Families with a level garden want a pool large enough to swim in without digging a pit. They need a round above ground swimming pool, sold as a kit, that three people can put up with hand tools and leave standing all winter. Bathers climb in by a ladder and lean on the rim between swims.

Owners replace worn liners from stock, so the pool must take the common overlap liner, whose edge folds over the top of the wall. Ladder, pump, skimmer and return fitting are sold apart. The wall therefore leaves the works closed, and the owner opens it by hand for the fittings.

The maker is a sheet-metal and plastics works. Its presses and roll-forming line take 1,250 mm of width at most, and the roll-forming line punches plain holes only.

| Subject | Target or limit |
|---|---|
| Volume | 10,000 kits a year |
| Liner to fit | 24 ft x 52 in: 7,315 mm inside, wall 1,321 mm high |
| Water | brim-full, safety factor at least 1.75 |
| Leaning on the rim | 400 N anywhere along it, no lasting bend |
| Lifting at the rim's outer edge | 250 N, nothing pulls loose |
| Overall diameter | at most 8.4 m |
| Heaviest single item | at most 160 kg |
| Skimmer | opening 145 mm square; twelve screws, 60 mm apart, round a 180 mm square |
| Return fitting | 62 mm hole |
| Rim | no screw heads or cut edges on top |
| Building | three people, half a day |
| Climate | outdoors all year, -30 to 50 °C |
| Shop price | about €1,500 without ladder and filter |

# The design

**What the water and the bathers ask**

Brim-full, the pressure at the foot is 1.321 m x 9.81 = 13 kPa. In a ring of 3,657.5 mm radius that makes 0.01296 x 3,657.5 = 47.4 N of hoop tension for each mm of height. Over the whole height it adds up to about 31 kN. The rim has separate loads: 400 N down from a leaning bather and 250 N up at its outer edge.

**Holding 55 tonnes of water**

1. *A thin ring carries the water.* Flat panels between posts 1,436 mm apart would bend: 0.013 x 1,436² / 8 = 3,350 N mm per mm of height, which needs steel about 11 mm thick at 160 MPa. A ring only stretches, and it needs no braces outside, so the plot stays small.

2. *One sheet with one seam.* Sixteen curved panels would be easier to carry, but every joint would have to hold the full 31 kN. At 31 bolts each that is 496 bolts, which does not fit into half a day.

3. *Steel S320GD+Z275, 0.6 mm, prepainted.* The hoop stress is 47.4 / 0.6 = 79 MPa. Between the closest seam holes it rises to 77 x 20 / 13 = 118 MPa, against a yield of 320. The sheet weighs 23.02 x 1.321 x 0.6 x 7.85 = 143 kg; 0.7 mm would make 167 kg and break the limit. With 0.5 mm, the lowest bolt hole would have a factor of only 1.6.

4. *A bolted lap behind an upright.* The ends overlap by 38 mm. Thirty-one 1/4-20 bolts pass through them and through a 2.5 mm bar on each side. The pitch opens from 20 mm at the foot to 71 mm at the top as the pressure falls. The lowest bolt stands 22 mm up and carries 32 mm of wall, 1.5 kN; the others carry about 1.2 kN at most. A hole bears 2.5 x 0.79 x 390 x 6.35 x 0.6 = 2.9 kN, with friction left out.

5. *Knock-outs for the fittings.* 1 mm slits outline both openings, and two 1.5 mm bridges hold each blank until the owner rocks it out.

**Keeping a thin edge round**

6. *Sixteen bays.* The rim is made of straight lengths, since those come off the roll line ready cut. With 12 bays, the curved wall would wander 3,657.5 x (1 - cos 15°) = 125 mm across a straight ledge. With its 19 mm rail it would need 144 mm of flat underside, and a 179 mm ledge has only 128 mm before its nose. With 16 bays it needs 89 mm. More bays would add parts.

7. *The same rail and plate at foot and top.* Light channels, 19 x 17 x 0.8 mm, take the wall's edges. Their ends lie in 1.5 mm plates, and the top set is the bottom set turned over. That makes 32 of each, from one set of tools, which serves the price.

8. *A ring that adjusts to the sheet.* Rail ends stand 14.3 mm apart, and a stop in the plate limits the gap to 12.5 mm. Closing all sixteen gaps takes 16 x 1.8 / 2π = 4.6 mm off the radius. The channel leaves the wall 8.4 mm each side, so the wall still goes in.

9. *The top rail clamps the liner.* A slit PVC coping tube, 17.6 mm across, pinches the liner's fold on the wall. The rail is 17.4 mm wide inside and squeezes the tube.

**A rim to lean on**

10. *Uprights: open section, 0.8 mm S320GD+Z275, 142 mm wide.* The open side faces the wall, so one upright swallows the seam's nuts. Two cheeks slanted at 35° let screws draw the upright onto tabs of both plates.

11. *Ledges: 0.8 mm S320GD+Z275, 1,404 x 179 mm.* Five beads stiffen the top and the long edges are turned in. Under load the ledge sinks 1.5 mm and then rests on the top rail as well. Its screws pass through 10 x 7 mm slots, which follow the rail gaps and the seasons.

12. *A moulded cap over each joint.* Square-ended ledges leave a wedge between them, from about 13 mm inside to 83 mm outside. An ASA cover hides it together with the ledge screws. It hooks under the ledges' inner edge, and one screw in front pulls it onto an ASA support on the upright.

13. *The support's screw stands low.* 250 N up at the nose puts 250 x 183 / 147 = 311 N on the cover's screw. The support then pries about its web's upper edge, and its own screw, 50 mm lower, sees 311 x 68 / 50 = 0.42 kN. 400 N down on the cover's outer third may pull it with 0.72 kN. A tapping screw would have under half a turn of thread in the upright's plain sheet and hold about 0.45 x 5.5 x 0.8 x 390 = 0.77 kN. So an M5 press nut sits behind the sheet and gives an M5 screw 2.75 mm of thread, 3.4 turns. It is flush outside, where the support's web lies flat. The sheet now gives first. As a flat ring held at the nut and at the groove's bends, it starts to yield at about 320 x 0.8² / 0.46 = 445 N, and dishes freely at about 4π x 320 x 0.8² / 4 x 9.4 / (9.4 - 4.35) = 1,200 N.

**How each piece is made**

- Wall: laser cut from prepainted coil, because 1,321 mm is too wide for presses and rolls. For the same reason it is plain, without ridges or folded ends.
- Seam bars: punched and cropped from galvanised DX51D strip.
- Plates: progressive die, DX51D, then tumbled. Screw holes are drawn into collars 3 mm long, for 1.7 turns of thread.
- Rails: DX51D channel, curved in rolls and cut off.
- Uprights and ledges: punched, roll formed and cut in one line from prepainted strip. This saves a paint shop, but asks for inside radii of at least one sheet thickness. A small press then sets the nut in each upright, from its open side.
- Covers, supports and their plugs: injection moulded in ASA, which stands sun; 160,000 of each a year carry the tools. Walls are 2.5 mm, and 2 mm in the plugs.

**Bought**

- Liner and coping strip
- 31 stainless truss bolts and serrated flange nuts
- 144 screws of one size, No. 12 x 3/4 in
- 16 stainless M5 x 10 screws for the supports, and 16 press nuts, which the works sets in the uprights
- 16 U spring nuts for the cover screws

**Building it in the garden**

1. Lay the bottom plates and rails on level ground and even out the gaps.
2. Uncoil the wall into the rails; steady it with top rails and ropes.
3. Fit both seam bars, bolt heads inside, and tape over the heads.
4. Form a sand cove, 100 mm high and 200 mm wide, along the wall's foot. Hang the liner and clip on the coping.
5. Screw the uprights to the bottom plates.
6. Tap on the top rails and plates and screw the plates to the uprights.
7. Lay the ledges and screw them down.
8. Hook on the covers. Push a spring nut onto each support, screw the support to its upright with the M5 screw, then the cover to the support. Snap in the plugs.
9. Open the wall and fit skimmer and return before the water reaches them.

**Check against the brief**

The model below still has the shallow ledge edge, so the need to carry a sitter is missed. It also lacks a steel strip to hold the support's nut and rounded corners in the ASA. These changes and the test of nut and support under a sitter, all named under the trade-offs, hold up its release.

| Target | Verdict |
|---|---|
| Volume | to be tested in a pilot run |
| Liner | met: 7,315 mm inside, 1,321 mm high |
| Water, factor 1.75 | met at full thickness: 1.96 at the lowest bolt hole, or 1.80 without the 0.04 mm of zinc, 2.7 between holes; thinner coil could fall short, so it must be ordered at no less than 0.59 mm with its zinc |
| Leaning, 400 N | not shown, and to be tested once ledge edge and nut are changed: about 157 MPa in mid-ledge, but about 313 of 320 MPa if all of it bears on the inner edge; on a cover's outer third it may pull the support's screw with 0.72 of 1.2 kN, and the sheet round the nut, which yields from 0.45, may keep a slight dish (estimates) |
| Lifting, 250 N | to be tested: 0.42 kN on the screw, perhaps 0.60 with prying, against 1.2 |
| Overall diameter | met: 7.63 m of 8.4 |
| Heaviest item | met: the wall, 143 kg of 160 |
| Skimmer and return | met as specified: 145 mm square with twelve holes, 60 mm apart, round a 180 mm square, and 62 mm across; compare with the fittings sold |
| Rim | met: ledge screws and the ledges' cut ends lie under covers, cover screws under plugs, long edges are turned in |
| Half a day | to be tested |
| Climate | to be tested: ASA parts under load at -30 °C, cut edges against rust, and a filled pool through a winter's ice |
| Price | not costed; served by prepainted coil, shared plates and rails, and one screw size for all but the supports |

Trade-offs, of which I accept all but the first two and the last:

- The ledge is no seat: 800 N on its inner edge would bend it. Bathers will sit there all the same, so that edge must be turned down deeper, and the sheet thickened if need be, until it carries a sitter with margin; the depth has to be worked out and tested, and the covers' hooks move down with it.
- A sitter's 800 N on a cover's outer third may pull the support's screw with 1.44 kN. That is more than the 1.2 at which the sheet round the nut dishes freely, though the sheet would shear only at about π x 8.7 x 0.8 x 0.58 x 390 = 4.9 kN. Even a leaning bather's 0.72 kN may leave a slight dish there. The screw could work loose, so the nut must be set in a steel strip behind the groove, wide enough to bear at its bends, instead of in the sheet. The strip's thickness has to be worked out, and nut and support have to be tested under a sitter too.
- The plates hold the rails only by a shallow sloped lip, enough for building; afterwards wall and screws hold them.
- Cut edges of painted coil are not repainted and rely on the zinc beside them.
- The knock-out blanks are not meant to hold water.
- Most inside corners of cover and support are sharp, which concentrates stress in the ASA. They must be rounded, by about half the wall's thickness, before the tools are cut.

design.py (build123d, millimetres) builds the pieces and their assembly, and ends with product, the parts list, where each made piece names the folder of its shop programs. Its other words: bodies: what moves as one, the first standing still; joins: how the copies of a body hold; flexible: thin and springy; order: each copy with the way it comes from, and how far; carries: the load of its use; yearly: how many are made in a year; spec: the ratings, loads, sizes and flows of such a product; turn: leaves its place by turning.

FILE: design.py
"""Round above ground swimming pool: a bolted steel wall in a frame of 16 bays."""

import math

from build123d import *


BAYS = 16
BAY = 360 / BAYS
RADIUS = 3657.5  # inside of the wall
REACH = 200  # of cuts that pass right through a piece
# Frame pieces have x along the wall, y outward from it and z up.
OVER, OUTWARD, INWARD = Rot(0, 180, 0), Rot(-90, 0, 0), Rot(90, 0, 0)
STANDING = (Align.CENTER, Align.CENTER, Align.MIN)

# Wall and seam: the wall is sold coiled and sprung into its ring on site; ring and lap are formed here as if rolled
WALL_H, WALL_T = 1321, 0.6  # a gauge thicker than a wall whose ends are folded double, since these are plain
SEAM_POST = 4  # the upright that hides the seam
LAP, LAP_GAP, STEP = 38, 0.05, (20, 32)  # the finishing end steps out over the starting end, so far from the bolts
LAP_T = 2 * WALL_T + LAP_GAP
SEAM_FOOT = 22  # the lowest bolt takes 1.5 kN brim-full, the others 1.2 at most; a hole bears 2.9
SEAM_RUNS = [(2, 20), (8, 26), (7, 33), (4, 42), (4, 54), (5, 71)]  # count and pitch of the gaps, which widen as the pressure falls
SEAM_GAPS = [pitch for count, pitch in SEAM_RUNS for _ in range(count)]
SEAM_Z = [SEAM_FOOT + sum(SEAM_GAPS[:i]) for i in range(len(SEAM_GAPS) + 1)]
BOLT_D, BOLT_L, BOLT_PITCH, BOLT_HOLE = 6.35, 19, 1.27, 7  # 1/4-20 UNC x 3/4 in, tightened to 7 N m
TRUSS_D, TRUSS_H, NUT_AF, NUT_FLANGE, NUT_H = 14.3, 3.7, 11.1, 15, 6
BAR_W, BAR_T, BAR_END = 25, 2.5, 12.5
SKIMMER, SKIMMER_R, SKIMMER_AT = 145, 10, (650, 1165)  # knock-out for a standard-mouth (5-3/4 in) through-wall skimmer: from the seam, high
FACEPLATE, FACEPLATE_PITCH = 180, 60  # the square of the skimmer's twelve screws
FACEPLATE_HOLES = [Vector(i * FACEPLATE_PITCH - FACEPLATE / 2, -FACEPLATE / 2).rotate(Axis.Z, 90 * side) for side in range(4) for i in range(3)]
RETURN_D, RETURN_AT = 62, (350, 1015)  # knock-out for a 1-1/2 in return fitting
SLIT, BRIDGE = 1, 1.5  # a blank rocks on its two bridges under a thumb until they break

# Rail
RAIL_W, RAIL_H, RAIL_T = 19, 17, 0.8  # an open channel whose corners are left sharp, though it is rolled from strip
RAIL_Y, RAIL_GAP = WALL_T / 2, 14.3  # centred on the wall; the gaps fit the ring to the wall's length, and drain it

# Liner and coping
LINER_T, LINER_FOLD = 0.4, 40  # the rest of the fold is rolled up under the ledge
COVE_W, COVE_H = 200, 100  # the liner lies on a cove of sand, which is part of the site
COPING_T, COPING_GRIP, COPING_GAP = 1.2, 0.1, 70  # a slit tube: the top rail squeezes it, and its lips pinch the liner; it ends clear of the lap
COPING_D = RAIL_W - 2 * RAIL_T + 2 * COPING_GRIP

# Screws: No. 12 x 3/4 in, which is ST5.5 x 19
SCREW_D, SCREW_L, PAN_D, PAN_H = 5.5, 19, 10.4, 4.5
PILOT, CLEAR, SHEET_HOLE = 4.2, 6.5, 7
COLLAR_D, COLLAR_H = 4.7, 1.5  # the plate's holes are drawn out for 1.7 turns of thread, which reach half way into a collar's wall

# Machine screw and press nut: M5 x 10, since the upright's plain sheet holds too little thread for the support
MACHINE_D, MACHINE_L, MACHINE_PITCH, MACHINE_HOLE = 5, 10, 0.8, 5.8
MACHINE_HEAD_D, MACHINE_HEAD_H = 9.5, 3.7
PRESS_D, PRESS_H, PRESS_HOLE, PRESS_SHANK = 8.7, 2, 6.4, 0.75  # the shank ends inside the sheet, flush for the support's web

# Upright: corners of half its section, in the middle of the sheet
POST_T = 0.8
POST_HALF, POST_BACK, POST_LIP = 70.5, 10.5, 8
GROOVE, RIDGE, SHOULDER = (10, 54), (13, 58), (34, 53)
CHEEK, CHEEK_SCREW, SCREW_Z = 35, 15, 14  # the cheek's angle; its screw from the shoulder and above the ground
POST_CORNER = (POST_HALF, SHOULDER[1] - (POST_HALF - SHOULDER[0]) * math.tan(math.radians(CHEEK)))
POST_SIDE = [GROOVE, RIDGE, SHOULDER, POST_CORNER, (POST_HALF, POST_BACK), (POST_HALF - POST_LIP, POST_BACK)]
POST_SECTION = [(-x, y, POST_T) for x, y in POST_SIDE[::-1]] + [(x, y, POST_T) for x, y in POST_SIDE]
CHEEKS = [Pos(s * SHOULDER[0], SHOULDER[1]) * Rot(0, 0, -s * CHEEK) * Pos(s * CHEEK_SCREW, 0) for s in (1, -1)]

# Plate
PLATE_W, PLATE_FRONT, PLATE_T, PLATE_R = 165, 94, 1.5, 16
NOTCH_W, NOTCH_D = 34, 4
FLANGE = [(-12, PLATE_T / 2), (-12, 17.5), (-9.7, 21), (-12.5, 26)]  # root, knee, lip that catches the rails, lead-in
GATE_W, GATE_Z = 18, 13  # a notch in the flange lets the seam's lowest bolt in
RAIL_TAB_X, RAIL_TAB, POST_TAB, RELIEF = 24, (22, 11), (22, 22), 2  # tabs: wide, high
RAIL_PLAY, TAB_ROOT = 0.25, 3 * PLATE_T
STOP, STOP_H, STOP_Y = (9.5, 3), 1.5, 6  # 12.5 long at its foot: rails pushed home against it still take the wall
LEDGE_SCREWS, SPARE_HOLES = [(27, 30), (38, 79)], [(40, 27), (25, 81)]
DRAWN_HOLES = [(s * x, y) for x, y in LEDGE_SCREWS + SPARE_HOLES for s in (1, -1)]
PLATE_HOLES = [(-11, 50, 9), (11, 50, 9), (0, 38, 5), (0, 47, 5), (0, 66, 5)]  # x, y, diameter: for nails and drainage
TABS = [(Pos(s * RAIL_TAB_X, RAIL_Y + RAIL_W / 2 + RAIL_PLAY) * Rot(0, 0, 180), *RAIL_TAB) for s in (1, -1)]
TABS += [(cheek * Pos(0, -POST_T / 2), *POST_TAB) for cheek in CHEEKS]  # each has its bearing face on y = 0, its window beyond

# Heights
WALL_Z = PLATE_T + RAIL_T
POST_H = WALL_H + LINER_T + COPING_T + 2 * RAIL_T
PLATE_Z = POST_H + 2 * PLATE_T

# Ledge: y from the wall in the middle of the bay, z from its top
LEDGE_L, LEDGE_T = 1404, 0.8  # under a bather it sinks by a plate's thickness, and lies on the top rail
LEDGE_BACK, LEDGE_FRONT, BACK_DROP, NOSE_DROP = -95, 84, 25, 45
LEDGE_LIP, LEDGE_SLOT = 8, (10, SHEET_HOLE, 3)  # the screws' slots follow the rails' gaps
NOSE_Y, NOSE_R, NOSE_ANGLE = 33, 55, 65
BEADS, BEAD_Y, BEAD_PITCH, BEAD_W, BEAD_H = 5, -73.5, 25, 6.5, 1.6
BEAD_ROOT = 8  # the beads rise gently out of the top, which spares the strip's paint
TOP = PLATE_Z + LEDGE_T
NEXT_LEDGE = Pos(0, -RADIUS) * Rot(0, 0, -BAY / 2) * Pos(0, RADIUS)  # seen from an upright

# Mouldings: z from the ledge's top
SHELL, PLUG_T, DRAFT, SHUT = 2.5, 2, 0.6, 3
SPLIT = -47  # where cover and support meet
LEG_W, LEG_T, LEG_L, LEG_PLAY = 12, 1.6, 25, 0.15  # the plugs' snap legs
BARB, BARB_L, BARB_LAND = 1.3, 5.5, 0.6  # a barb's back is square; a blade in the seam presses its leg back

# Cover and its plug
COVER_GAP, COVER_PLAN, BACK_R = 1.5, [(57, -45), (80, 162)], 2 * LEDGE_T  # it lies on the ledges' beads
HOOK_X, HOOK_L, HOOK_REACH, HOOK_TIP, HOOK_PLAY = 14, 36, 6, -27, 0.5  # under the ledges' back edge
HOOK_Z = -BACK_DROP - HOOK_PLAY - SHELL
CROWN_AT, CROWN_R, CROWN_BACK, BROW_R, BROW_ANGLE = (65, 15), 370, -25.5, 45, 8.4
BAND, BAND_FLARE = [(27, 2, 0), (33, 0, 0), (39, 0, 0.65), (47, 17, 0.65)], 3.5  # half width, depth under the crown, share of the wall that lies sideways
PLUG_SINK, PLUG_BACK, PLUG_HALF, PLUG_GAP = BAND[0][1], 42, 22, 0.7
CATCH_Y, CATCH_Z, SOCKET, SOCKET_T = 118, -9, (3.5, 15), 1.6  # sockets for the plug's legs
WELL_Y, WELL_D, DRAIN = 122, 12, (11.6, 2)  # a slot under the screw's head drains the well

# Clip: a U spring nut for ST5.5, sprung onto its shelf
CLIP_T, CLIP_W, CLIP_BACK, CLIP_FRONT = 0.8, 14, 11, 11
CLIP_LEAD, CLIP_LEAD_ANGLE, CLIP_R = 4, 30, 1.2
PRONG_W, PRONG_ROOT, PRONG_FREE, PRONG_SLIT = 6, 6, 7.5, 1
PRONGS = [(1, 8), (-1, 20)]  # side and angle: their notched tips lie half a pitch apart, as one turn of thread

# Support and its plug: rows are z and the corners of half a section
SUPPORT_LOW, SUPPORT_LEAN = -153, 32
SUPPORT_ROWS = [(-35, [(17, 135), (70, 124), (75.5, 116), (80, 0)]),
                (-100, [(17, 105), (66, 94), (74.5, 77), (77.5, 0)]),
                (-160, [(17, 58), (60, 46), (74.5, 24), (75.5, 0)])]
SHIELD_ROWS = [(-35, [(34, 168), (66, 110)]), (-100, [(27, 134), (39, 85)]), (-140, [(16, 88), (20, 55)])]
SHIELD_AXIS, SHIELD_R = (-19, 15), 183
WINDOW_Z, WINDOW_H, WINDOW_HALF, WINDOW_FLARE = -103, 65, 7, 15  # at the screw's web
WEB_Y = GROOVE[1] + POST_T / 2 + SHELL
WEB_SCREW_Z = WINDOW_Z - 18  # low in the web, so that lifting the cap's nose with 250 N pulls on it with only 0.42 kN
LIPS = [(1, 128), (-1, 69)]  # above and below the window: where the plug's barbs catch
SHELF_W, SHELF_L, SHELF_Z = 24, 40, SPLIT - 0.5  # the clip's seat
GUSSET_X, GUSSET_T, GUSSET_H, GUSSET_SLOPE = 10, 1.6, 7.5, 12  # under the shelf
PLUG_W, PLUG_LAP, PLUG_SEAM = 64, 2.2, 1.5


def tan(degrees):
    return math.tan(math.radians(degrees))


def polar(centre, radius, degrees):
    """The point of a circle so many degrees past its top."""
    return Vector(centre) + Vector(0, radius).rotate(Axis.Z, -degrees)


def sheet_section(corners, t):
    """A formed sheet seen from its end: corners are (x, y, inside radius) in the middle of the sheet."""
    with BuildSketch() as section:
        with BuildLine():
            FilletPolyline([c[:2] for c in corners], radius=[c[2] + t / 2 for c in corners[1:-1]])
        trace(line_width=t)
    return section.sketch


def arc(length):
    """Degrees of the ring."""
    return math.degrees(length / RADIUS)


def knock_outs():
    """Slits round the skimmer's and the return's opening, each with its place; a bridge above and one below keep the blank in."""
    with BuildSketch() as skimmer:
        RectangleRounded(SKIMMER, SKIMMER, SKIMMER_R)
        RectangleRounded(SKIMMER - 2 * SLIT, SKIMMER - 2 * SLIT, SKIMMER_R - SLIT, mode=Mode.SUBTRACT)
        Rectangle(BRIDGE, REACH, mode=Mode.SUBTRACT)
    with BuildSketch() as inlet:
        Circle(RETURN_D / 2)
        Circle(RETURN_D / 2 - SLIT, mode=Mode.SUBTRACT)
        Rectangle(BRIDGE, REACH, mode=Mode.SUBTRACT)
    return [(skimmer.sketch, SKIMMER_AT), (inlet.sketch, RETURN_AT)]


def wall_line():
    """The middle of the sheet in plan: the ring, the step's two arcs and the lap."""
    middle, rise = RADIUS + WALL_T / 2, WALL_T + LAP_GAP
    with BuildLine():
        ring = CenterArc((0, 0), middle, 90 - arc(LAP / 2), 360 - arc(STEP[1] - LAP / 2))
        lap = CenterArc((0, 0), middle + rise, 90 - arc(STEP[0]), arc(STEP[0] + LAP / 2))
        out = TangentArc(ring @ 1, polar((0, 0), middle + rise / 2, arc(sum(STEP) / 2)), tangent=ring % 1)
        back = TangentArc(out @ 1, lap @ 0, tangent=out % 1)
    return [line.edge() for line in (ring, out, back, lap)]


def make_wall():
    """About the pool's axis, with the seam at +y."""
    line, hole = wall_line(), Circle(BOLT_HOLE / 2)
    holes = [(0, z) for z in SEAM_Z] + [tuple(Vector(SKIMMER_AT) + at)[:2] for at in FACEPLATE_HOLES]
    cuts = [Rot(0, 0, -arc(s)) * Pos(0, RADIUS, z) * INWARD * shape for shape, (s, z) in knock_outs() + [(hole, at) for at in holes]]
    with BuildPart() as wall:
        with BuildSketch():
            trace(line, line_width=WALL_T)
        extrude(amount=WALL_H)
        extrude([face for cut in cuts for face in cut.faces()], amount=BAR_T, both=True, mode=Mode.SUBTRACT)
    return wall.part


def make_seam_bar():
    with BuildPart() as bar:
        with BuildSketch():
            with Locations((SEAM_FOOT + sum(SEAM_GAPS) / 2, 0)):
                SlotOverall(sum(SEAM_GAPS) + 2 * BAR_END, BAR_W)
            with Locations([(z, 0) for z in SEAM_Z]):
                Circle(BOLT_HOLE / 2, mode=Mode.SUBTRACT)
        extrude(amount=BAR_T)
    return bar.part


def along_bay(section, gap):
    """A section curved along the wall through one bay, but for a gap."""
    angle = BAY - arc(gap)
    start = Pos(0, -RADIUS) * Rot(0, 0, -angle / 2) * Pos(0, RADIUS + RAIL_Y) * Plane.YZ.location
    with BuildPart() as curved:
        revolve(start * section, Axis((0, -RADIUS, 0), (0, 0, 1)), angle)
    return curved.part


def make_rail():
    with BuildSketch() as channel:
        Rectangle(RAIL_W, RAIL_H, align=(Align.CENTER, Align.MIN))
        with Locations((0, RAIL_T)):
            Rectangle(RAIL_W - 2 * RAIL_T, RAIL_H, align=(Align.CENTER, Align.MIN), mode=Mode.SUBTRACT)
    return along_bay(channel.sketch, RAIL_GAP)


def make_coping():
    with BuildSketch() as tube:
        with Locations((0, COPING_D / 2)):
            Circle(COPING_D / 2)
            Circle(COPING_D / 2 - COPING_T, mode=Mode.SUBTRACT)
            Rectangle(WALL_T + 2 * (LINER_T - COPING_GRIP), COPING_D, align=(Align.CENTER, Align.MIN), mode=Mode.SUBTRACT)
    return along_bay(tube.sketch, COPING_GAP)


def make_plate():
    t = PLATE_T
    flange = sheet_section([(y, z, t) for y, z in [(0, t / 2), *FLANGE]], t)
    tabs = [sheet_section([(-TAB_ROOT, t / 2, t), (-t / 2, t / 2, t), (-t / 2, high, t)], t) for _, _, high in TABS]
    with BuildPart() as plate:
        with BuildSketch() as base:
            Rectangle(PLATE_W, PLATE_FRONT, align=(Align.CENTER, Align.MIN))
            fillet(base.vertices().group_by(Axis.Y)[-1], PLATE_R)
            with Locations((0, PLATE_FRONT)):
                Trapezoid(NOTCH_W, NOTCH_D, 45, rotation=180, align=(Align.CENTER, Align.MIN), mode=Mode.SUBTRACT)
            for x, y, d in PLATE_HOLES:
                with Locations((x, y)):
                    Circle(d / 2, mode=Mode.SUBTRACT)
        extrude(amount=t)
        extrude(Plane.YZ * flange, amount=PLATE_W / 2, both=True)
        with Locations((0, 0, GATE_Z)):
            Box(GATE_W, REACH, REACH, align=STANDING, mode=Mode.SUBTRACT)
        for (place, wide, high), tab in zip(TABS, tabs):
            with Locations(place * Pos(0, -TAB_ROOT)):
                Box(wide + 2 * RELIEF, high + TAB_ROOT, t, align=(Align.CENTER, Align.MIN, Align.MIN), mode=Mode.SUBTRACT)
            extrude(place * Plane.YZ.location * tab, amount=wide / 2, both=True)
        for z, mode in ((t, Mode.ADD), (0, Mode.SUBTRACT)):  # an emboss: the underside is the same shape
            with BuildSketch(Pos(0, STOP_Y, z)):
                SlotOverall(*[size + 2 * STOP_H for size in STOP])
            extrude(amount=STOP_H, taper=45, mode=mode)
        with Locations([Pos(x, y) for x, y in DRAWN_HOLES] + [cheek * Pos(0, -POST_T / 2, SCREW_Z) * INWARD for cheek in CHEEKS]):
            Cylinder((COLLAR_D + t) / 2, t + COLLAR_H, align=STANDING)
            Cylinder(COLLAR_D / 2, t + COLLAR_H, align=STANDING, mode=Mode.SUBTRACT)
    return plate.part


def make_upright():
    section = sheet_section(POST_SECTION, POST_T)
    with BuildPart() as upright:
        extrude(section, amount=POST_H, dir=(0, 0, 1))
        with Locations([cheek * Pos(0, 0, z - PLATE_T) * INWARD for cheek in CHEEKS for z in (SCREW_Z, PLATE_Z - SCREW_Z)]):
            Cylinder(SHEET_HOLE / 2, 4 * POST_T, mode=Mode.SUBTRACT)
        with Locations(Pos(0, GROOVE[1], TOP + WEB_SCREW_Z - PLATE_T) * INWARD):
            Cylinder(PRESS_HOLE / 2, 4 * POST_T, mode=Mode.SUBTRACT)
    return upright.part


def ledge_section():
    t, m = LEDGE_T, LEDGE_T / 2
    back, front, apex = LEDGE_BACK + m, LEDGE_FRONT - m, NOSE_Y + (NOSE_R - m) * tan(NOSE_ANGLE / 2)
    beads = [(BEAD_Y + i * BEAD_PITCH + side * BEAD_W / 2, BEAD_H * (side == 0) - m, BEAD_ROOT if side else t) for i in range(BEADS) for side in (-1, 0, 1)]
    return [(back + LEDGE_LIP, m - BACK_DROP, t), (back, m - BACK_DROP, t), (back, -m, t), *beads,
            (apex, -m, NOSE_R - t), (front, -m - (front - apex) * tan(NOSE_ANGLE), t), (front, m - NOSE_DROP, t), (front - LEDGE_LIP, m - NOSE_DROP, t)]


def ledge_holes():
    seen = [(NEXT_LEDGE.inverse() * Pos(x, y)).position for x, y in LEDGE_SCREWS]
    return [(side * p.X, p.Y) for p in seen for side in (1, -1)]


def make_ledge():
    section, holes = sheet_section(ledge_section(), LEDGE_T), ledge_holes()
    with BuildPart() as ledge:
        extrude(Plane.YZ * section, amount=LEDGE_L / 2, both=True)
        with BuildSketch():
            with Locations(holes):
                RectangleRounded(*LEDGE_SLOT)
        extrude(amount=-LEDGE_T, mode=Mode.SUBTRACT)
    return ledge.part


def crown(depth):
    """Side view of the cover's raised band, so far under its top."""
    centre = Vector(CROWN_AT) - Vector(0, CROWN_R)
    brow, low = polar(centre, CROWN_R - BROW_R, BROW_ANGLE), 2 * SPLIT
    start = polar(centre, CROWN_R - depth, math.degrees((CROWN_BACK - CROWN_AT[0]) / CROWN_R))
    knee, nose = polar(brow, BROW_R - depth, BROW_ANGLE), polar(brow, BROW_R - depth, 90 - SHUT)
    with BuildSketch() as side:
        with BuildLine():
            RadiusArc(start, knee, CROWN_R - depth)
            RadiusArc(knee, nose, BROW_R - depth)
            Polyline(nose, (nose.X + (nose.Y - low) * tan(SHUT), low), (start.X + BROW_R, low), start)
        make_face()
    return side.sketch


def under_crown(depth):
    return extrude(Plane.YZ * crown(depth), amount=COVER_PLAN[1][0], both=True, mode=Mode.PRIVATE)


def plug_outline(grow):
    """What the cover's plug fills in plan, wider toward the top."""
    corners = [(PLUG_HALF + y * tan(BAND_FLARE) + grow, y) for y in (PLUG_BACK - grow, REACH)]
    with BuildPart() as prism:
        for z in (2 * SPLIT, -SPLIT):
            with BuildSketch(Plane.XY.offset(z)):
                Polygon([(x + z * tan(DRAFT), y - z * tan(DRAFT)) for x, y in corners] + [(-x - z * tan(DRAFT), y - z * tan(DRAFT)) for x, y in corners[::-1]], align=None)
        loft(ruled=True)
    return prism.part


def cover_body(inset):
    """All under the cover's skin, or under a skin so far inside it."""
    off, low, centre = COVER_GAP + SHELL - inset, 2 * SPLIT, (NOSE_Y, -NOSE_R)
    back, nose = LEDGE_BACK - SHELL + inset, polar(centre, NOSE_R + off, NOSE_ANGLE + 2)
    bands = [Pos(x - share * inset, 0) * Rot(0, 0, -BAND_FLARE) * Plane.YZ.location * crown(depth + inset) for x, depth, share in BAND]
    bands = [mirror(band, Plane.YZ) for band in bands[::-1]] + bands
    recess = plug_outline(PLUG_GAP + inset) - under_crown(PLUG_SINK + PLUG_T + inset)
    with BuildPart() as body:
        with BuildSketch(NEXT_LEDGE * Plane.YZ.offset(-LEDGE_L / 2).location) as saddle:
            with BuildLine():
                Polyline(nose, (nose.X + (nose.Y - low) * tan(SHUT), low), (back + low * tan(SHUT), low), (back, off), (NOSE_Y, off))
                RadiusArc((NOSE_Y, off), nose, NOSE_R + off)
            make_face()
            fillet(saddle.vertices().group_by(Axis.Y)[-1].sort_by(Axis.X)[0], BACK_R + SHELL - inset)
        extrude(amount=REACH, both=True)
        split(bisect_by=Plane.YZ)
        mirror(about=Plane.YZ)
        loft(bands, ruled=True)
        add(recess, mode=Mode.SUBTRACT)
    return body.part


def snap_leg():
    """It hangs down, with its barb toward +x, under z = 0."""
    lean = LEG_L * tan(DRAFT)
    with BuildPart() as leg:
        with BuildSketch(Plane.XZ):
            Polygon((-lean, LEG_L), (-LEG_T - 2 * lean, LEG_L), (-LEG_T, -BARB_L), (-BARB_LAND, -BARB_L), (BARB, -BARB_LAND), (BARB, 0), (0, 0), align=None)
        extrude(amount=LEG_W, both=True)
        with BuildSketch(Plane.YZ):
            Polygon([(s * (LEG_W / 2 + z * tan(SHUT)), z) for s, z in ((1, -BARB_L), (1, LEG_L), (-1, LEG_L), (-1, -BARB_L))], align=None)
        extrude(amount=LEG_W, both=True, mode=Mode.INTERSECT)
    return leg.part

def cover_catches():
    """Where the barbs of the cover's plug lie."""
    x = PLUG_HALF + CATCH_Y * tan(BAND_FLARE) + CATCH_Z * tan(DRAFT) + PLUG_GAP - LEG_PLAY
    return [Pos(x, CATCH_Y, CATCH_Z) * Rot(0, 0, -BAND_FLARE), Pos(-x, CATCH_Y, CATCH_Z) * Rot(0, 0, 180 + BAND_FLARE)]


def cover_holes():
    """The screw's well and the two sockets, as the cavity forms them."""
    outline = plug_outline(PLUG_GAP)
    with BuildPart() as holes:
        with BuildSketch(*cover_catches()):
            Rectangle(2 * SOCKET[0], SOCKET[1])
        extrude(amount=2 * LEG_L, taper=-DRAFT)
        add(outline, mode=Mode.INTERSECT)
        for d, z in ((WELL_D, SHELL), (CLEAR, 0)):
            with BuildSketch(Pos(0, WELL_Y, SHELF_Z + CLIP_T + z)):
                Circle(d / 2)
                Rectangle(*DRAIN)
            extrude(amount=-2 * SPLIT, taper=-DRAFT)
    return holes.part

def make_cover():
    outer, room, ceiling, holes = cover_body(0), cover_body(SHELL), under_crown(PLUG_SINK + PLUG_T + SHELL / 2), cover_holes()
    with BuildPart() as bosses:
        with BuildSketch(Pos(0, WELL_Y, SHELF_Z + CLIP_T)):
            Circle(WELL_D / 2 + SHELL)
        with BuildSketch(*[catch * Pos(LEG_PLAY / 2 - SOCKET[0] / 2, 0, LEG_PLAY) for catch in cover_catches()]):
            Rectangle(SOCKET[0] + 2 * SOCKET_T, SOCKET[1] + 2 * SOCKET_T)
        extrude(amount=-2 * SPLIT, taper=-DRAFT)
        add(ceiling, mode=Mode.INTERSECT)
    with BuildPart() as hooks:
        with BuildSketch(NEXT_LEDGE * Pos(HOOK_X - LEDGE_L / 2, LEDGE_BACK, HOOK_Z) * Plane.YZ.location):
            Polygon((-SHELL, 0), (HOOK_REACH, 0), (HOOK_REACH, SHELL - HOOK_REACH * tan(SHUT)), (-SHELL, SHELL + SHELL * tan(SHUT)), align=None)
        extrude(amount=HOOK_L)
        mirror(about=Plane.YZ)
    with BuildPart() as cover:
        add(outer)
        add(room, mode=Mode.SUBTRACT)
        add([bosses.part, hooks.part])
        add(holes, mode=Mode.SUBTRACT)
        with BuildSketch(Plane.XY.offset(SPLIT)):
            Polygon(COVER_PLAN + [(-x, y) for x, y in COVER_PLAN[::-1]], align=None)
        extrude(amount=-2 * SPLIT, taper=DRAFT, mode=Mode.INTERSECT)
        with Locations((0, 0, HOOK_Z)):
            Box(REACH, REACH, REACH, align=(Align.CENTER, Align.MAX, Align.MAX), mode=Mode.SUBTRACT)
    return cover.part


def make_cover_plug():
    top, under, outline, leg = under_crown(PLUG_SINK), under_crown(PLUG_SINK + PLUG_T), plug_outline(0), snap_leg()
    with BuildPart() as plug:
        add(outline)
        add(under, mode=Mode.SUBTRACT)
        with Locations(cover_catches()):
            add(leg)
        add(top, mode=Mode.INTERSECT)
        split(bisect_by=Plane.XY.offset(SPLIT))
    return plug.part


def swept(rows, inset):
    """A body through rows, or the same so far inside: its front leans out by SUPPORT_LEAN."""
    move = polar((0, 0), inset, SUPPORT_LEAN - 90)
    with BuildPart() as body:
        for z, half in rows:
            with BuildSketch(Pos(0, move.X, z + move.Y)):
                Polygon([(x - inset, y) for x, y in half[::-1]] + [(inset - x, y) for x, y in half], align=None)
        loft()
    return body.part


def under_shield(inset):
    with BuildPart() as drum:
        with BuildSketch(Plane.YZ):
            with Locations(SHIELD_AXIS):
                Circle(SHIELD_R - inset)
        extrude(amount=REACH, both=True)
    return drum.part


def support_body(inset):
    """All behind the support's skin, or behind a skin so far inside it."""
    return swept(SUPPORT_ROWS, inset) + (swept(SHIELD_ROWS, inset) & under_shield(inset))


def window(sides, ends, back=0):
    """The screwdriver's way from the shield to the web, grown at its sides, its ends and its back."""
    with BuildPart() as funnel:
        for y in (-back, REACH / 2):
            with BuildSketch(Plane.XZ.offset(-WEB_Y - y)):
                with Locations((0, WINDOW_Z)):
                    Rectangle(2 * (WINDOW_HALF + y * tan(WINDOW_FLARE) + sides), WINDOW_H + 2 * (y * tan(SHUT) + ends))
        loft(ruled=True)
    return funnel.part


def support_catches():
    """Where the barbs of the support's plug lie."""
    return [Plane((0, y - LEG_PLAY, WINDOW_Z + s * (WINDOW_H / 2 + (y - WEB_Y) * tan(SHUT) - LEG_PLAY)), (0, 0, s), (0, 1, 0)).location for s, y in LIPS]


def make_support():
    outer, room, middle = support_body(0), support_body(SHELL), support_body(SHELL / 2)
    ribs, collar, opening = window(SHELL, 0, SHELL), window(SHELL, SHELL), window(0, 0)
    fall = (COVER_PLAN[1][1] - POST_BACK) * tan(DRAFT)
    with BuildPart() as inside:
        for s, y in LIPS:
            with Locations((0, y, WINDOW_Z + s * WINDOW_H / 2)):
                Box(REACH, REACH, WINDOW_H, align=(Align.CENTER, Align.MIN, Align.CENTER))
        add(collar, mode=Mode.INTERSECT)
        add(ribs)
        for y in (-CLIP_BACK, SHELF_L):
            with BuildSketch(Plane.XZ.offset(-WELL_Y - y)):
                with Locations((0, SHELF_Z - SHELL / 2)):
                    Rectangle(SHELF_W + 2 * y * tan(SHUT), SHELL + 2 * y * tan(DRAFT))
                    with GridLocations(2 * GUSSET_X, 0, 2, 1):
                        Rectangle(GUSSET_T + 2 * y * tan(DRAFT), GUSSET_H + y * tan(GUSSET_SLOPE), align=(Align.CENTER, Align.MAX))
        loft(ruled=True)
        with BuildSketch(Plane.XY.offset(SHELF_Z)):
            with Locations((0, WELL_Y - CLIP_BACK)):
                SlotCenterToCenter(2 * CLIP_BACK, CLEAR, rotation=90)
        extrude(amount=2 * SHELL, both=True, mode=Mode.SUBTRACT)
        add(middle, mode=Mode.INTERSECT)
    with BuildPart() as support:
        add(outer)
        add(room, mode=Mode.SUBTRACT)
        add(inside.part)
        add(opening, mode=Mode.SUBTRACT)
        with BuildSketch(Plane.XZ.offset(-WEB_Y)):
            with Locations((0, WEB_SCREW_Z)):
                Circle(MACHINE_HOLE / 2)
        extrude(amount=SHELL, mode=Mode.SUBTRACT)
        with BuildSketch(Plane.YZ):
            Polygon((POST_BACK, SPLIT - fall), (POST_BACK, SUPPORT_LOW + fall), (COVER_PLAN[1][1], SUPPORT_LOW), (COVER_PLAN[1][1], SPLIT), align=None)
        extrude(amount=REACH, both=True, mode=Mode.INTERSECT)
    return support.part


def make_support_plug():
    face, seat, outline, leg = under_shield(-PLUG_T), under_shield(0), window(PLUG_LAP, -PLUG_SEAM), snap_leg()
    with BuildPart() as plug:
        add(outline)
        add(seat, mode=Mode.SUBTRACT)
        with Locations(support_catches()):
            add(leg)
        add(face, mode=Mode.INTERSECT)
        Box(PLUG_W, 2 * REACH, 2 * REACH, mode=Mode.INTERSECT)
    return plug.part


def turned_down(start, corner, angle, length):
    """Corners of a piece of the clip's lower leaf."""
    return [(start, 0, CLIP_R), (corner, 0, CLIP_R), (*tuple(polar((corner, 0), length, 90 + angle))[:2], CLIP_R)]


def make_clip():
    """Its upper leaf lies on z = 0, with the screw on the z axis."""
    leaf = Pos(0, 0, -SHELL - CLIP_T / 2)
    lead = sheet_section(turned_down(0, CLIP_FRONT, CLIP_LEAD_ANGLE, CLIP_LEAD), CLIP_T)
    prongs = [sheet_section(turned_down(-PRONG_FREE, -PRONG_ROOT, angle, PRONG_ROOT - PRONG_SLIT / 2), CLIP_T) for _, angle in PRONGS]
    with BuildPart() as clip:
        with BuildSketch(Plane.YZ):
            with Locations((0, -SHELL / 2)):
                SlotCenterToCenter(2 * CLIP_BACK, SHELL + 2 * CLIP_T)
                SlotCenterToCenter(2 * CLIP_BACK, SHELL, mode=Mode.SUBTRACT)
            Rectangle(REACH, REACH, align=(Align.MIN, Align.MAX), mode=Mode.SUBTRACT)
            with Locations((CLIP_FRONT, 0)):
                Rectangle(REACH, REACH, align=(Align.MIN, Align.MIN), mode=Mode.SUBTRACT)
        extrude(amount=CLIP_W / 2, both=True)
        extrude(leaf * Plane.YZ.location * lead, amount=CLIP_W / 2, both=True)
        Hole(CLEAR / 2)
        with Locations(leaf):
            Box(PRONG_W + 2 * PRONG_SLIT, 2 * PRONG_FREE, CLIP_T, mode=Mode.SUBTRACT)
        for (side, angle), prong in zip(PRONGS, prongs):
            place = leaf * Rot(0, 0, 90 - 90 * side)
            extrude(place * Plane.YZ.location * prong, amount=PRONG_W / 2, both=True)
            with Locations(place * Pos(0, -PRONG_ROOT) * Rot(-angle, 0, 0) * Pos(0, PRONG_ROOT)):
                Cylinder(PILOT / 2, CLIP_T, mode=Mode.SUBTRACT)
    return clip.part


def cross_screw(d, length, head_d, head_h, rim, point):
    with BuildPart() as screw:
        with BuildSketch(Plane.XZ):
            with BuildLine():
                Polyline((0, head_h), (0, -length), (d / 2 - point / 2, -length), (d / 2, point - length), (d / 2, 0), (head_d / 2, 0), (head_d / 2, rim))
                TangentArc((0, head_h), (head_d / 2, rim), tangent=(1, 0))
            make_face()
        revolve(axis=Axis.Z)
        with Locations((0, 0, head_h)):
            Box(d, d / 5, head_h, mode=Mode.SUBTRACT)
            Box(d / 5, d, head_h, mode=Mode.SUBTRACT)
    return screw.part


def make_screw():
    return cross_screw(SCREW_D, SCREW_L, PAN_D, PAN_H, 2.5, 4.4)


def make_bolt():
    return cross_screw(BOLT_D, BOLT_L, TRUSS_D, TRUSS_H, 0.6, 1)


def make_machine_screw():
    return cross_screw(MACHINE_D, MACHINE_L, MACHINE_HEAD_D, MACHINE_HEAD_H, 2, 1)


def make_press_nut():
    """The upright's inner face lies on z = 0, with the shank above it in the sheet."""
    with BuildPart() as nut:
        Cylinder(PRESS_D / 2, PRESS_H, align=(Align.CENTER, Align.CENTER, Align.MAX))
        Cylinder(PRESS_HOLE / 2, PRESS_SHANK, align=STANDING)
        Hole(MACHINE_D / 2)
    return nut.part


def make_nut():
    with BuildPart() as nut:
        Cylinder(NUT_FLANGE / 2, 1.2, align=STANDING)
        with BuildSketch():
            RegularPolygon(NUT_AF / 2, 6, major_radius=False)
        extrude(amount=NUT_H)
        Hole(BOLT_D / 2)
    return nut.part


def basin(inset):
    """The room inside ground, cove and wall, or so far inside them; it passes over the seam's bolts at +y."""
    r, rise, deep = RADIUS - inset, inset * math.hypot(1, COVE_H / COVE_W), BAR_T + TRUSS_H + inset
    with BuildPart() as room:
        with BuildSketch(Plane.XZ):
            Polygon((0, inset), (RADIUS - COVE_W, inset), (r, COVE_H + rise), (r, WALL_Z + WALL_H + LINER_T + inset), (0, WALL_Z + WALL_H + LINER_T + inset), align=None)
        revolve(axis=Axis.Z)
        for y, wide, high in ((RADIUS - deep, BAR_W, SEAM_Z[-1] + BAR_END), (RADIUS, 5 * BAR_W, SEAM_Z[-1] + BAR_W)):
            with BuildSketch(Plane.XZ.offset(-y)):
                Rectangle(wide + 2 * inset, WALL_Z + high + inset, align=(Align.CENTER, Align.MIN))
        loft(ruled=True, mode=Mode.SUBTRACT)
    return room.part


def rim(grow):
    """The wall's top edge with its lap, or so much round them."""
    with BuildPart() as band:
        with BuildSketch(Plane.XZ):
            with Locations((RADIUS, WALL_Z + WALL_H - LINER_FOLD)):
                Rectangle(WALL_T + grow, LINER_FOLD + grow, align=Align.MIN)
        revolve(axis=Axis.Z)
        with Locations((0, RADIUS, WALL_Z + WALL_H - LINER_FOLD)):
            Box(2 * (STEP[1] + grow), LAP_T + grow, LINER_FOLD + grow, align=(Align.CENTER, Align.MIN, Align.MIN))
    return band.part


def make_liner():
    outside, water, fold = basin(0), basin(LINER_T), rim(LINER_T) - rim(0)
    with BuildPart() as liner:
        add(outside)
        add(water, mode=Mode.SUBTRACT)
        add(fold)
    return liner.part


def station(k, z=0):
    """The place of upright k, counted from the front toward the right; halves are the middles of the bays."""
    return Rot(0, 0, 180 + k * BAY) * Pos(0, RADIUS, z)


def way(k, x, y, z=0):
    """A direction as it lies at station k."""
    return list(Vector(x, y, z).rotate(Axis.Z, 180 + k * BAY))


RING = range(BAYS)
SEAM = Rot(0, 0, 180 + SEAM_POST * BAY)

if __name__ == "__main__":
    plate, rail, upright, ledge, bar = make_plate(), make_rail(), make_upright(), make_ledge(), make_seam_bar()
    cover, cover_plug, support, support_plug, clip = make_cover(), make_cover_plug(), make_support(), make_support_plug(), make_clip()
    screw, bolt, nut, coping = make_screw(), make_bolt(), make_nut(), make_coping()
    machine_screw, press_nut = make_machine_screw(), make_press_nut()
    assembly = Compound(children=[
        SEAM * Pos(0, 0, WALL_Z) * make_wall(),  # Wall-1
        *[station(k, PLATE_T) * upright for k in RING],  # Upright
        *[station(SEAM_POST, WALL_Z) * Pos(0, y) * OUTWARD * Rot(0, 0, -90) * bar for y in (-BAR_T, LAP_T)],  # Seam bar
        *[station(SEAM_POST, WALL_Z + z) * Pos(0, -BAR_T) * INWARD * bolt for z in SEAM_Z],  # Bolt
        *[station(SEAM_POST, WALL_Z + z) * Pos(0, LAP_T + BAR_T) * OUTWARD * nut for z in SEAM_Z],  # Nut
        SEAM * make_liner(),  # Liner-1
        *[station(k + 0.5, PLATE_Z - WALL_Z) * OVER * coping for k in RING],  # Coping
        *[station(k) * plate for k in RING],  # Plate
        *[station(k, PLATE_Z) * OVER * plate for k in RING],  # Plate
        *[station(k + 0.5, PLATE_T) * rail for k in RING],  # Rail
        *[station(k + 0.5, PLATE_Z - PLATE_T) * OVER * rail for k in RING],  # Rail
        *[station(k, TOP) * cover for k in RING],  # Cover
        *[station(k, TOP) * cover_plug for k in RING],  # Cover plug
        *[station(k, TOP) * support for k in RING],  # Support
        *[station(k, TOP) * support_plug for k in RING],  # Support plug
        *[station(k + 0.5, TOP) * ledge for k in RING],  # Ledge
        *[station(k, TOP + SHELF_Z) * Pos(0, WELL_Y) * clip for k in RING],  # Clip
        *[station(k, z) * cheek * Pos(0, POST_T / 2) * OUTWARD * screw for z in (SCREW_Z, PLATE_Z - SCREW_Z) for k in RING for cheek in CHEEKS],  # Screw
        *[station(k, TOP) * Pos(s * x, y) * screw for k in RING for x, y in LEDGE_SCREWS for s in (1, -1)],  # Screw
        *[station(k, TOP + SHELF_Z + CLIP_T + SHELL) * Pos(0, WELL_Y) * screw for k in RING],  # Screw
        *[station(k, TOP + WEB_SCREW_Z) * Pos(0, WEB_Y) * OUTWARD * machine_screw for k in RING],  # Machine screw
        *[station(k, TOP + WEB_SCREW_Z) * Pos(0, GROOVE[1] - POST_T / 2) * OUTWARD * press_nut for k in RING],  # Press nut
    ])


def copies(piece, first, count):
    return [f"{piece}-{first + i + 1}" for i in range(count)]


def put(names, direction, travel):
    return {"put": names, "from": direction, "travel": travel}


def cheek_screws(first):
    return [put(copies("Screw", first + 2 * k + i, 1), way(k, s * tan(CHEEK), 1), 30) for k in RING for i, s in enumerate((1, -1))]


UP, BOLTS, STEEL = [0, 0, 1], len(SEAM_Z), "galvanised steel DX51D"
GRADE = "S320GD+Z275"  # wall, uprights and ledges are of this structural coil (yield 320, tensile 390 MPa), bought prepainted with 25 um of polyester, and worked like DX51D
product = {
    "name": "Round above ground swimming pool",
    "yearly": 10000,
    "pieces": {
        "Wall": {"folder": "wall", "material": STEEL, "grade": GRADE, "finish": "#eeeeea paint"},  # of painted coil, laser cut since it is too wide and long for the presses
        "Seam bar": {"folder": "seam_bar", "material": STEEL, "finish": "zinc steel"},  # its burr is brushed off, and the inner one is taped over
        "Plate": {"folder": "plate", "material": STEEL, "finish": "zinc steel"},
        "Rail": {"folder": "rail", "material": STEEL, "finish": "zinc steel"},
        "Upright": {"folder": "upright", "material": STEEL, "grade": GRADE, "finish": "white paint"},
        "Ledge": {"folder": "ledge", "material": STEEL, "grade": GRADE, "finish": "white paint"},
        "Cover": {"folder": "cover", "material": "ASA", "finish": "#e2e2de plastic"},
        "Cover plug": {"folder": "cover_plug", "material": "ASA", "finish": "#e2e2de plastic"},
        "Support": {"folder": "support", "material": "ASA", "finish": "#e2e2de plastic"},
        "Support plug": {"folder": "support_plug", "material": "ASA", "finish": "#e2e2de plastic"},
        "Clip": {"bought": "U spring nut for ST5.5, panel 2.5 mm, zinc flake coated", "material": "spring steel", "finish": "zinc steel", "flexible": True},
        "Screw": {"bought": "TAPPING 5.5x19"},
        "Machine screw": {"bought": "cross-recess pan head screw M5 x 10, stainless", "material": "stainless steel 304", "finish": "stainless steel",
                          "threads": [{"male": True, "d": MACHINE_D, "pitch": MACHINE_PITCH, "from": [0, 0, 0], "to": [0, 0, -MACHINE_L]}]},
        "Press nut": {"bought": "self-clinching nut M5 for 0.8 mm sheet, zinc plated", "material": "steel", "finish": "zinc steel",
                      "threads": [{"male": False, "d": MACHINE_D, "pitch": MACHINE_PITCH, "from": [0, 0, -PRESS_H], "to": [0, 0, PRESS_SHANK]}]},
        "Bolt": {"bought": "cross-recess truss bolt 1/4-20 x 3/4 in, 18-8 stainless", "material": "stainless steel 304", "finish": "stainless steel",
                 "threads": [{"male": True, "d": BOLT_D, "pitch": BOLT_PITCH, "from": [0, 0, 0], "to": [0, 0, -BOLT_L]}]},
        "Nut": {"bought": "serrated flange nut 1/4-20, stainless", "material": "stainless steel 304", "finish": "stainless steel",
                "threads": [{"male": False, "d": BOLT_D, "pitch": BOLT_PITCH, "from": [0, 0, 0], "to": [0, 0, NUT_H]}]},
        "Liner": {"bought": "overlap pool liner 24 ft x 52 in, 0.4 mm vinyl", "material": "PVC", "finish": "#eeeeea plastic", "flexible": True},
        "Coping": {"bought": "round coping strip for overlap liners and 3/4 in rails", "material": "PVC", "finish": "white plastic", "flexible": True},  # sold straight, with its jaws sprung shut, and cut to length
    },
    "bodies": {"frame": ["Wall-1"]},
    "joins": [
        *[[f"Rail-{level + k + 1}", f"Plate-{level + (k + end) % BAYS + 1}", "snap"] for level in (0, BAYS) for k in RING for end in (0, 1)],  # a detent for building; then the wall traps the rails
        *[[f"{piece} plug-{k + 1}", f"{piece}-{k + 1}", "snap"] for piece in ("Cover", "Support") for k in RING],
        *[[f"Clip-{k + 1}", f"Support-{k + 1}", "clamp"] for k in RING],
        *[[f"Coping-{k + 1}", "Liner-1", "clamp"] for k in RING],  # it pinches the liner onto the wall
        *[[f"Coping-{k + 1}", f"Rail-{BAYS + k + 1}", "clamp"] for k in RING],  # it is sprung between the rail's legs
    ],
    "order": [
        {"put": copies("Plate", 0, BAYS)},
        put(copies("Rail", 0, BAYS), UP, 40),
        put(["Wall-1"], UP, 40),  # it is uncoiled into the rails, and top rails and ropes steady it until the liner hangs
        *[{"put": copies("Seam bar", i, 1), "path": [[0, 0, 20], way(SEAM_POST, 0, y)]} for i, y in enumerate((-30, 30))],
        put(copies("Bolt", 0, BOLTS), way(SEAM_POST, 0, -1), 30),
        put(copies("Nut", 0, BOLTS), way(SEAM_POST, 0, 1), 30),
        put(["Liner-1"], UP, WALL_H + 10),  # it is unfolded inside, once the seam is taped and the cove formed
        put(copies("Coping", 0, BAYS), UP, 30),
        *[step for k in RING for step in (
            {"group": f"upright {k + 1}", "steps": [{"put": copies("Upright", k, 1)}, put(copies("Press nut", k, 1), way(k, 0, -1), 30)]},  # the nut is set at the works
            {"put": [f"@upright {k + 1}"], "path": [[0, 0, 25], way(k, 0, 100)]},
        )],
        *cheek_screws(0),
        put(copies("Rail", BAYS, BAYS), UP, 30),
        put(copies("Plate", BAYS, BAYS), UP, 40),
        *cheek_screws(2 * BAYS),
        put(copies("Ledge", 0, BAYS), UP, 60),
        put(copies("Screw", 4 * BAYS, 4 * BAYS), UP, 30),
        *[step for k in RING for step in (
            {"put": copies("Cover", k, 1), "turn": {"at": list((station(k, TOP) * Pos(0, HOOK_TIP, -BACK_DROP)).position), "axis": way(k, 1, 0), "angle": 12}, "path": [way(k, 0, -12), [0, 0, 80]]},
            {"group": f"support {k + 1}", "steps": [{"put": copies("Support", k, 1)}, put(copies("Clip", k, 1), way(k, 0, -1), 30)]},
            put([f"@support {k + 1}"], way(k, 0, 1, -0.2), 150),
            put(copies("Machine screw", k, 1), way(k, 0, 1), 120),
            put(copies("Screw", 8 * BAYS + k, 1), UP, 90),
            put(copies("Support plug", k, 1), way(k, 0, 1), 100),
        )],
        put(copies("Cover plug", 0, BAYS), UP, 70),
    ],
    "carries": [{"on": ["Ledge-1"], "newtons": 400}],  # a bather leaning on the ledge
    "spec": {"use": "outdoor, wet", "celsius": [-30, 50], "size": [7631, 7631, 1343],
             "loads": [{"in": "Wall-1", "bar": 0.13}]},  # brim-full, at the foot; it falls to nothing at the top
}
